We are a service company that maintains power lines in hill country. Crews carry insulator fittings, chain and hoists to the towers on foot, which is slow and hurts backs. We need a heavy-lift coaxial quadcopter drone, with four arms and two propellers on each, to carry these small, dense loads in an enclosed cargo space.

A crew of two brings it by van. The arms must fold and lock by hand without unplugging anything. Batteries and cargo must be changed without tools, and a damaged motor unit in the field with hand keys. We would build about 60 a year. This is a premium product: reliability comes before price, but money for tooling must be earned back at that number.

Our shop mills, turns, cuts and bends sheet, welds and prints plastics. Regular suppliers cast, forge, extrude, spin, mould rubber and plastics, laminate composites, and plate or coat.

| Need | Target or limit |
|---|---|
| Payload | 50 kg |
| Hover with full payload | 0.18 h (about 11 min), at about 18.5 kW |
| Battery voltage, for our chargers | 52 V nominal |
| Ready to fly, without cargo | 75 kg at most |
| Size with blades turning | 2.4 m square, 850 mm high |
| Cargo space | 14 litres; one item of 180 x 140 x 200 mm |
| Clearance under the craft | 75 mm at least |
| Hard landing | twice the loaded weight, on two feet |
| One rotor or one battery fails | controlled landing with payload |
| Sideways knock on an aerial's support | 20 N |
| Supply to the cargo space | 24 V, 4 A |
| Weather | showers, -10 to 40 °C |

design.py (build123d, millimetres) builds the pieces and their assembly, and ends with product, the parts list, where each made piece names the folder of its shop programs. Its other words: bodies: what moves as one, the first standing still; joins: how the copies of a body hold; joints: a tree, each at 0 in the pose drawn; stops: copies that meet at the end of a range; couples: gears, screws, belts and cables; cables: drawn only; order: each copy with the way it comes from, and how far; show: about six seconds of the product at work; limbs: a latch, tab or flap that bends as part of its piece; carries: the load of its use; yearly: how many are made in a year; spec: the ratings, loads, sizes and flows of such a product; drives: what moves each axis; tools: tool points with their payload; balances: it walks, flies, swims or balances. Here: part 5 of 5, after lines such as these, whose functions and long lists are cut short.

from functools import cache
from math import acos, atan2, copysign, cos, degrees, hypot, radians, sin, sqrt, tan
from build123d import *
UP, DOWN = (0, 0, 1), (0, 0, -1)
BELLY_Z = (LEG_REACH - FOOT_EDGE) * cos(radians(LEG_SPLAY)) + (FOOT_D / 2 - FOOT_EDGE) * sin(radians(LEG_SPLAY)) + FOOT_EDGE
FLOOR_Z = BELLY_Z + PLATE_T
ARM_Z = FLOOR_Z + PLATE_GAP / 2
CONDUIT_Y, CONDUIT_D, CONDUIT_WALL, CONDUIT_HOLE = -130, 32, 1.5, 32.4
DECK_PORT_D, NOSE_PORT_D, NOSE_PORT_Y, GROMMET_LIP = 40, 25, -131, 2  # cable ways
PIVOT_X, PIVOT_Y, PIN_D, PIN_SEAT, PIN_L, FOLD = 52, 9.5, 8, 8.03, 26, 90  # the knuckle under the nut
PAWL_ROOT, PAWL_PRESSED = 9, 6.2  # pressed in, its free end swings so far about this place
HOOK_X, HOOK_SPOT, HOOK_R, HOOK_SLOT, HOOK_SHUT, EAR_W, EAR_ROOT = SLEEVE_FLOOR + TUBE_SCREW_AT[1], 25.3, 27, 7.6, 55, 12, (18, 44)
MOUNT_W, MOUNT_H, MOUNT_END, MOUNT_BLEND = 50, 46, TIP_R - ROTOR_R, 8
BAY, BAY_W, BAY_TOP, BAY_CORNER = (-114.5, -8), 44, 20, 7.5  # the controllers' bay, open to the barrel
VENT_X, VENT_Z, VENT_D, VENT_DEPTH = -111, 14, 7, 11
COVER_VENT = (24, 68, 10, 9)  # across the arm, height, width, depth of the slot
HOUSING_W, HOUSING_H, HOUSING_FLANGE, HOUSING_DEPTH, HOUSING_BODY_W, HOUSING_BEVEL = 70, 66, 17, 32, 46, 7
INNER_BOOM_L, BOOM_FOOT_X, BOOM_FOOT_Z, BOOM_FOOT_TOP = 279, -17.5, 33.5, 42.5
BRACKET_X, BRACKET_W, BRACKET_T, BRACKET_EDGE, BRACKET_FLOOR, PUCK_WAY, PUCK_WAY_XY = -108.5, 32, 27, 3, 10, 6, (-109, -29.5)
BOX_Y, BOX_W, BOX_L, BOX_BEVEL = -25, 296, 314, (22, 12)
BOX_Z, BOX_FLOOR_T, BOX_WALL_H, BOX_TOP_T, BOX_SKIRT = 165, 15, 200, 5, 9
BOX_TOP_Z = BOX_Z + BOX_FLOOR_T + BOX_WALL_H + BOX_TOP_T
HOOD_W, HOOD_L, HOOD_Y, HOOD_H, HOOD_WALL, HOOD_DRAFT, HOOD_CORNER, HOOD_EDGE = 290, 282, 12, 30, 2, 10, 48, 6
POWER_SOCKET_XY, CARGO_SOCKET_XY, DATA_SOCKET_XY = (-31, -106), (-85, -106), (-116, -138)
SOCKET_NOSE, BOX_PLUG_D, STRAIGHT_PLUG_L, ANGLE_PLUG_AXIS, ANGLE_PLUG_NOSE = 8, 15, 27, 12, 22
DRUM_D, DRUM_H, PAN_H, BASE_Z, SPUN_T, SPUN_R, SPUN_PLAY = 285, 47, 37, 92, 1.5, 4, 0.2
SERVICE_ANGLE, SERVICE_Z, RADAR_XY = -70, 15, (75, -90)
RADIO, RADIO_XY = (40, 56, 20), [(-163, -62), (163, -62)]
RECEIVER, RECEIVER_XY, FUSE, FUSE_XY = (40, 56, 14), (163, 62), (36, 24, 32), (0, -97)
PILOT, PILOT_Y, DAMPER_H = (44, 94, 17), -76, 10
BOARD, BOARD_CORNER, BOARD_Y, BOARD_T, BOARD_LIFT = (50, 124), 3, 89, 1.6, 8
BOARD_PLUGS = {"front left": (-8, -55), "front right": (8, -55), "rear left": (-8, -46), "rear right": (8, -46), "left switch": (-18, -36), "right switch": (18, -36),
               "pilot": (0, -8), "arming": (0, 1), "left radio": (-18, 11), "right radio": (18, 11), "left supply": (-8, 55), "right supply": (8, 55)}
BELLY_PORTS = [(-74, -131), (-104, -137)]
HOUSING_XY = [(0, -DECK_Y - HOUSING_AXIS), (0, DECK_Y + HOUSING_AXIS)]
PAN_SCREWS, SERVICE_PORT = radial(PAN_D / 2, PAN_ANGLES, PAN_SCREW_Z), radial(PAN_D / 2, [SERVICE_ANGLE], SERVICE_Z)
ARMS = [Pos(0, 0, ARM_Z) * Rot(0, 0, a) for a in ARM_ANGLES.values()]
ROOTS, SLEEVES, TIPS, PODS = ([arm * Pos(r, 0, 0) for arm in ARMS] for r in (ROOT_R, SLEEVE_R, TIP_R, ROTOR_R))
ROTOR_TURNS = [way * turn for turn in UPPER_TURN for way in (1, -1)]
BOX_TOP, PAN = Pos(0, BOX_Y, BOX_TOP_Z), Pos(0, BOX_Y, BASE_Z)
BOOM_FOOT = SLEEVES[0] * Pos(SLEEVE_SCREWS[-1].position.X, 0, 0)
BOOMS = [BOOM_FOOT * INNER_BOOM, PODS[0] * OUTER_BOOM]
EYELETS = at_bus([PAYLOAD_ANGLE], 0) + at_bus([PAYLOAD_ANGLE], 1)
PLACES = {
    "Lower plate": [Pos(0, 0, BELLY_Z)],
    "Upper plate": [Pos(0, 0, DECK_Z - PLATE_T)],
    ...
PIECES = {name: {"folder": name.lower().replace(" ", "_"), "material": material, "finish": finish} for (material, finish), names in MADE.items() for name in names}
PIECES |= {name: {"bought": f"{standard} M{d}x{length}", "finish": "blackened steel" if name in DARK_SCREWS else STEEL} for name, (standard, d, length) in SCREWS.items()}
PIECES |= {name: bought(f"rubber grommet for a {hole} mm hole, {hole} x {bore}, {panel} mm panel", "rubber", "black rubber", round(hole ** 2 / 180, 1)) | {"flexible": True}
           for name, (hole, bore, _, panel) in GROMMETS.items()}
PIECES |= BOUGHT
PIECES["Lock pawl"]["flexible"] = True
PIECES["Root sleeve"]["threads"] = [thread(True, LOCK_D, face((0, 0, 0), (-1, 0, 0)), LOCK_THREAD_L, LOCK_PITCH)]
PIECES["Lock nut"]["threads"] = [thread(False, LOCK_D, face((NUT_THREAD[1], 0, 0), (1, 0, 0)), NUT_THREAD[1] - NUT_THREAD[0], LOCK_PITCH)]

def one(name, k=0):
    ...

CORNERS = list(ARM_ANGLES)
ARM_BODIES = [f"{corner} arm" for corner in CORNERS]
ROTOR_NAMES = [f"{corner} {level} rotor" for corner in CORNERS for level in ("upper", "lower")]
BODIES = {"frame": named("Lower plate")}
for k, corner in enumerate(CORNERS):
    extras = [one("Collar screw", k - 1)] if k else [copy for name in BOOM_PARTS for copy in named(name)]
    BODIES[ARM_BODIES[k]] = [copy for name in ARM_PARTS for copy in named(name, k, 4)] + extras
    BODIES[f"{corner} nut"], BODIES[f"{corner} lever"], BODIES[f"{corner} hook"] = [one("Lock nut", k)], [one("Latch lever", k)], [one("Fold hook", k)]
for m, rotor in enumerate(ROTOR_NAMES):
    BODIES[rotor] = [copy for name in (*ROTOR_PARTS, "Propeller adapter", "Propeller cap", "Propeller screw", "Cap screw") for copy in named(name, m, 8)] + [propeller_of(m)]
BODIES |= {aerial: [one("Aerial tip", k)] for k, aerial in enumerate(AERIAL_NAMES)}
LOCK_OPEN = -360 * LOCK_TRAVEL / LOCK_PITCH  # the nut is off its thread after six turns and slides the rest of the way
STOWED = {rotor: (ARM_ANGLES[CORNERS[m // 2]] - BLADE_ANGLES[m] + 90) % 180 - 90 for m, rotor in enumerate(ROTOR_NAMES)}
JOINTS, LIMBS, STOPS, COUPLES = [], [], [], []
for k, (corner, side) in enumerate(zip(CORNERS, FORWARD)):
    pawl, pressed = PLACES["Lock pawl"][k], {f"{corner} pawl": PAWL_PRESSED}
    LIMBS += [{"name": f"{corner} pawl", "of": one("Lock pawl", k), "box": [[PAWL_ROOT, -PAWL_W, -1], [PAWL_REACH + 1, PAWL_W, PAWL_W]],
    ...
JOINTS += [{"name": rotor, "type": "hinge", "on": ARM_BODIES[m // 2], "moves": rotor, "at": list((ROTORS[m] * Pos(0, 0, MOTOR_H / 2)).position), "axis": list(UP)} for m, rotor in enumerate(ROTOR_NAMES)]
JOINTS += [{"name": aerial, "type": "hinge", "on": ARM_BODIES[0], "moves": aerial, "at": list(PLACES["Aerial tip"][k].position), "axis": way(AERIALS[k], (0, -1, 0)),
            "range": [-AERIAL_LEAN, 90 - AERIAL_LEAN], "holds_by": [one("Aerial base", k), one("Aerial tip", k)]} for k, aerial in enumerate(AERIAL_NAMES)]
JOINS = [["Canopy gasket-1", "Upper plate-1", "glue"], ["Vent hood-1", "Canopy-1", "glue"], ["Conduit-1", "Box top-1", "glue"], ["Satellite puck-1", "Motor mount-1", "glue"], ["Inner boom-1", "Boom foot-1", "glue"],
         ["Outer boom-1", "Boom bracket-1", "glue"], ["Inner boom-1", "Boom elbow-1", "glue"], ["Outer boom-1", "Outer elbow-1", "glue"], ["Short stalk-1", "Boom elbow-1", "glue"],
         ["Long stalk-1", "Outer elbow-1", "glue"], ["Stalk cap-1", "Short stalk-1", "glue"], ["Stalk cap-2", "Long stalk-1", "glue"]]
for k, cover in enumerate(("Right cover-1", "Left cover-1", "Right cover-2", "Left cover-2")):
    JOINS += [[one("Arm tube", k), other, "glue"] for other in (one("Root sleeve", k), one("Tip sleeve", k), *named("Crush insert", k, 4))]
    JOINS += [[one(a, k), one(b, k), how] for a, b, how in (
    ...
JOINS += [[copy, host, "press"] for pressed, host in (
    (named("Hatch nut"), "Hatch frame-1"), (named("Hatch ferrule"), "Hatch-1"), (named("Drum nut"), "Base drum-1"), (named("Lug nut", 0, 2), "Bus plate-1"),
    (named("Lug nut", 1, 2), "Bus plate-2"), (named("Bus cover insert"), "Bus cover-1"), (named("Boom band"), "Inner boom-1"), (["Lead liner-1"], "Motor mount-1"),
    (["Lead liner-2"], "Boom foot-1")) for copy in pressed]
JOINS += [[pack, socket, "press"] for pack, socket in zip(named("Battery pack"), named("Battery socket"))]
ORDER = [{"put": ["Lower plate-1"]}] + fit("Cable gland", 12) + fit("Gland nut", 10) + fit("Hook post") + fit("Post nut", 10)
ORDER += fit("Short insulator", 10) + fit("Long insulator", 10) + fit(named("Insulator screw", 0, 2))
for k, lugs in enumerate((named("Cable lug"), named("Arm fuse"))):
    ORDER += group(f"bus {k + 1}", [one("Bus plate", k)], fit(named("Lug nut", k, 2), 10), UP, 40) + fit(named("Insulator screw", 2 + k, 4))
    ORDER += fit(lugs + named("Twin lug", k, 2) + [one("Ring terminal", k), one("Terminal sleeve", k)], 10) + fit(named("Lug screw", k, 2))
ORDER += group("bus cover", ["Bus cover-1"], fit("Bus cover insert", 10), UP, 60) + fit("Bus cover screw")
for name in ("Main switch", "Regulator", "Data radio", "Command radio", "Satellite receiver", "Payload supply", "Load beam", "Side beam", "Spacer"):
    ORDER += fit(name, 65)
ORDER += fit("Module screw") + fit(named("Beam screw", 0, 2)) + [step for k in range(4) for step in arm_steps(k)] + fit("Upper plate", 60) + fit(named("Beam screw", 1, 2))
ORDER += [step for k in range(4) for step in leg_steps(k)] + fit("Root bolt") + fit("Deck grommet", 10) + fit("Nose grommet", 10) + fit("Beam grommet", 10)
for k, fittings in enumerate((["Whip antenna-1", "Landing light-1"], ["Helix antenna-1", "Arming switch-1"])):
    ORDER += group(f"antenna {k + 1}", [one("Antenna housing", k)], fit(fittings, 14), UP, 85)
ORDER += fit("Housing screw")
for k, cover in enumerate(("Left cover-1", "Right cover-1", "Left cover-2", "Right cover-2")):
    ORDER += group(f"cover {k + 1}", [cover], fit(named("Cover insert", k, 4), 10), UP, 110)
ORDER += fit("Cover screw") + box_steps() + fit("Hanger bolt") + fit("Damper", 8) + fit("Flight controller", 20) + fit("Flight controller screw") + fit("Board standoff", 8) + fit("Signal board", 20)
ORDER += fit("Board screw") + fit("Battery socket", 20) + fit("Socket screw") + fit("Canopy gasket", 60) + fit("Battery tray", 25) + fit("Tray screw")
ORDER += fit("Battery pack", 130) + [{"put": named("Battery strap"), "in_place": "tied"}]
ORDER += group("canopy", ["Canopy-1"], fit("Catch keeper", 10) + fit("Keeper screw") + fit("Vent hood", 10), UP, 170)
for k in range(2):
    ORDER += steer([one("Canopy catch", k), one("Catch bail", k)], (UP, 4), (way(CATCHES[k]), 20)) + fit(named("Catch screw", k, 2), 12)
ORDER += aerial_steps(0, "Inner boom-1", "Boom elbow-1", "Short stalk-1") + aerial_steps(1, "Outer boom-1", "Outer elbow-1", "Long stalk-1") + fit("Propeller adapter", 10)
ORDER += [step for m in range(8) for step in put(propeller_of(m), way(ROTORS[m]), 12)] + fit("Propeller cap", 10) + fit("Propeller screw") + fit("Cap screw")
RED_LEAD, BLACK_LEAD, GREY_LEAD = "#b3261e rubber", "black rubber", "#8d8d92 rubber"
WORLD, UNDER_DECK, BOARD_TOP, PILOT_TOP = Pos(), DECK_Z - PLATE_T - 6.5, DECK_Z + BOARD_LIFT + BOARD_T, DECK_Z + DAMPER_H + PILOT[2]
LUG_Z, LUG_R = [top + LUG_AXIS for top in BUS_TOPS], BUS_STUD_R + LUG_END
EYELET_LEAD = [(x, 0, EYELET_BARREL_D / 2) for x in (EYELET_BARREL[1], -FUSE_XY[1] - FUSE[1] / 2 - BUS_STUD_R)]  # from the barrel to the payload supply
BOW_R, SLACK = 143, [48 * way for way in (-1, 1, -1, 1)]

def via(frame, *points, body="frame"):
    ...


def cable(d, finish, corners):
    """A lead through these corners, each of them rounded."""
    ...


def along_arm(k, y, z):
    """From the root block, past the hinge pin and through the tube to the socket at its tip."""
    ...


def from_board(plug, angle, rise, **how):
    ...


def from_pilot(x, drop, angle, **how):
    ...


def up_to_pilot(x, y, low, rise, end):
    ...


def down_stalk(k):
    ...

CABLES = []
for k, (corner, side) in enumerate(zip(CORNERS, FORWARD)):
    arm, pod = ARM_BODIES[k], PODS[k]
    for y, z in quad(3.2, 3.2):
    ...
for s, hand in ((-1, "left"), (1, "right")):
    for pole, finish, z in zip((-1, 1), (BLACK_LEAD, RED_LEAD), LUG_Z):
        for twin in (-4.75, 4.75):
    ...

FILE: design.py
for side, finish in ((-2, BLACK_LEAD), (2, RED_LEAD)):  # under the hood, from the power socket to the cargo's
    (start, y), end = POWER_SOCKET_XY, CARGO_SOCKET_XY[0]
    CABLES.append(cable(2.5, finish, via(BOX_TOP, (start, y + side, HOOD_H - 11), (start, y + side, HOOD_H - 22), (end, y + side, HOOD_H - 12.5), (end, y + side, 11 - BOX_TOP_T))))
TAIL_Y, STUD_LOW, STUD_HIGH = HOUSING_XY[1][1], FLOOR_Z + 11, FLOOR_Z + HOUSING_H - 8
for s, (x, y), size in ((-1, RADIO_XY[1], RADIO), (1, RECEIVER_XY, RECEIVER)):  # coaxial leads of whip and helix
    CABLES.append(cable(3, BLACK_LEAD, via(WORLD, (0, s * TAIL_Y, STUD_HIGH), (0, s * TAIL_Y, ARM_Z + 5), (4, s * 152, ARM_Z + 5), (48, s * 142, ARM_Z + 5), (84, s * 122, FLOOR_Z + 8),
                                           (124, y, FLOOR_Z + 8), (x - size[0] / 2, y, FLOOR_Z + 8))))
x, y = BOARD_PLUGS["pilot"]
CABLES += [
    cable(5, GREY_LEAD, via(WORLD, (x, y + BOARD_Y, BOARD_TOP), (x, y + BOARD_Y, BOARD_TOP + 52), (0, PILOT_Y + 30, BOARD_TOP + 52), (0, PILOT_Y + 30, PILOT_TOP))),
    cable(3, GREY_LEAD, from_board("arming", 90, 45, radius=6, reach=120) + via(WORLD, (-3, 150, ARM_Z - 4), (0, TAIL_Y, ARM_Z - 4), (0, TAIL_Y, STUD_LOW))),
    cable(3, GREY_LEAD, from_pilot(7, 9, 24, radius=4) + via(Pos(*RECEIVER_XY), (0, 10, UNDER_DECK), (0, 10, FLOOR_Z + RECEIVER[2]))),
    cable(3, GREY_LEAD, via(WORLD, (0, -TAIL_Y, STUD_LOW), (0, -TAIL_Y, ARM_Z - 4)) + up_to_pilot(0, NOSE_PORT_Y, ARM_Z - 4, 14, -110)),
    cable(3, GREY_LEAD, via(PAN, (*RADAR_XY, 10), (*RADAR_XY, 40)) + up_to_pilot(5, CONDUIT_Y - 2.5, BASE_Z + 40, 22, -101)),
    cable(3, GREY_LEAD, via(PAN * SERVICE_PORT[0], (0, 0, -11), (0, 0, -30)) + up_to_pilot(-5, CONDUIT_Y - 2.5, BASE_Z + SERVICE_Z, 22, -101)),
    cable(3, BLACK_LEAD, via(EYELETS[0], *EYELET_LEAD)),
    cable(3, RED_LEAD, via(EYELETS[1], *EYELET_LEAD) + via(WORLD, (0, FUSE_XY[1] - 4, LUG_Z[1]), (0, FUSE_XY[1] - 4, FLOOR_Z + FUSE[2]))),
    cable(6, BLACK_LEAD, via(PLACES["Power plug"][0], (-ANGLE_PLUG_NOSE, 0, ANGLE_PLUG_AXIS))
          + via(WORLD, (*BELLY_PORTS[0], BOX_TOP_Z + HOOD_H + SOCKET_NOSE + ANGLE_PLUG_AXIS), (*BELLY_PORTS[0], ARM_Z + 20), (-30, -127, ARM_Z + 2), (-12, FUSE_XY[1] - FUSE[1] / 2, ARM_Z - 4))),
    cable(5, BLACK_LEAD, via(PLACES["Data plug"][0], (0, 0, STRAIGHT_PLUG_L), (0, 0, STRAIGHT_PLUG_L + 9)) + via(WORLD, (*BELLY_PORTS[1], BELLY_Z - 15), (*BELLY_PORTS[1], ARM_Z + 10))
          + up_to_pilot(0, NOSE_PORT_Y - 6, ARM_Z + 10, 28, -98.5)),
    cable(2.5, GREY_LEAD, down_stalk(0) + via(BOOMS[0], (0, 0, -30), body=ARM_BODIES[0]) + via(BOOM_FOOT, (BOOM_FOOT_X - 25, 22, BOOM_FOOT_Z), body=ARM_BODIES[0])
          + via(ARMS[0], (302, -COVER_VENT[0], 38), (274, -COVER_VENT[0], 38), (267, -40, 36), (263, -36, 12), (185, -33, 12), (150, -14, 14), (150, -48, 14), (168, -48, 14),
                (168, -48, FLOOR_Z + RADIO[2] - ARM_Z))),
    cable(2.5, BLACK_LEAD, down_stalk(1) + via(BOOMS[1], (0, 0, 30), body=ARM_BODIES[0])
          + via(PODS[0], (VENT_X + 2, -37, VENT_Z - 1), (VENT_X - 1.2, -28, VENT_Z), (VENT_X - 1.2, -8, VENT_Z), (-94, -7, VENT_Z), (-94, 10, VENT_Z), (BAY[0], 5, 10), body=ARM_BODIES[0])),
    cable(2.5, BLACK_LEAD, along_arm(0, -5.4, 0)[::-1] + via(ARMS[0], (140, 14, -14), (120, -20, -18), (157, -45, -18))),
    cable(2, GREY_LEAD, from_pilot(-7, 9, -122, radius=14) + via(ARMS[0], (BOW_R, SLACK[0], 14)) + along_arm(0, 0, 5.8)),
    cable(2, GREY_LEAD, via(PODS[0], (BAY[0], 0, 10), (-97, 4, VENT_Z + 3), (-97, -10, VENT_Z + 3), (VENT_X + 1.3, -11, VENT_Z), (VENT_X + 1.3, PUCK_WAY_XY[1], VENT_Z),
                            (VENT_X + 1.3, PUCK_WAY_XY[1], MOUNT_H / 2), body=ARM_BODIES[0])),
]


def spun(turns):
    return {rotor: STOWED[rotor] + 360 * turns * ROTOR_TURNS[m] for m, rotor in enumerate(ROTOR_NAMES)}


def all_four(joint, value):
    return {f"{corner} {joint}": value for corner in CORNERS}


product = {
    "name": "Heavy-lift coaxial quadcopter",
    "yearly": 60,
    "pieces": PIECES,
    "bodies": BODIES,
    "joins": JOINS,
    "joints": JOINTS,
    "stops": STOPS,
    "couples": COUPLES,
    "limbs": LIMBS,
    "drives": [{"joint": rotor, "by": [one("Motor base", m), one("Motor bell", m)], "rated": 8, "peak": 15, "speed": 21000} for m, rotor in enumerate(ROTOR_NAMES)],
    "tools": [{"on": "Box floor-1", "at": [0, BOX_Y, BOX_Z + BOX_FLOOR_T], "payload_kg": 50}],
    "carries": [{"on": ["Box floor-1"], "newtons": 490}],
    "balances": True,
    "cables": CABLES,
    "order": ORDER,
    "show": [{"move": spun(5), "seconds": 2.6, "steady": True}, {"move": all_four("pawl", PAWL_PRESSED), "seconds": 0.2}, {"move": all_four("lock.turn", LOCK_OPEN), "seconds": 0.6},
             {"move": all_four("fold", FOLD), "seconds": 1.2}, {"move": all_four("hook", -HOOK_SHUT), "seconds": 0.4}, {"move": all_four("hook", 0), "seconds": 0.4},
             {"move": all_four("fold", 0), "seconds": 1.2}, {"move": all_four("lock.turn", 0), "seconds": 0.6}, {"move": all_four("pawl", 0), "seconds": 0.2},
             {"move": spun(8), "seconds": 1.5, "steady": True}],
    "spec": {"grams": 56000,
             "volts": 52, "watts": 18500, "run_hours": 0.18,  # hovering with 50 kg
             "loads": [{"on": "Motor mount-2", "newtons": 510, "way": list(UP)}]},  # full thrust of a pair
}
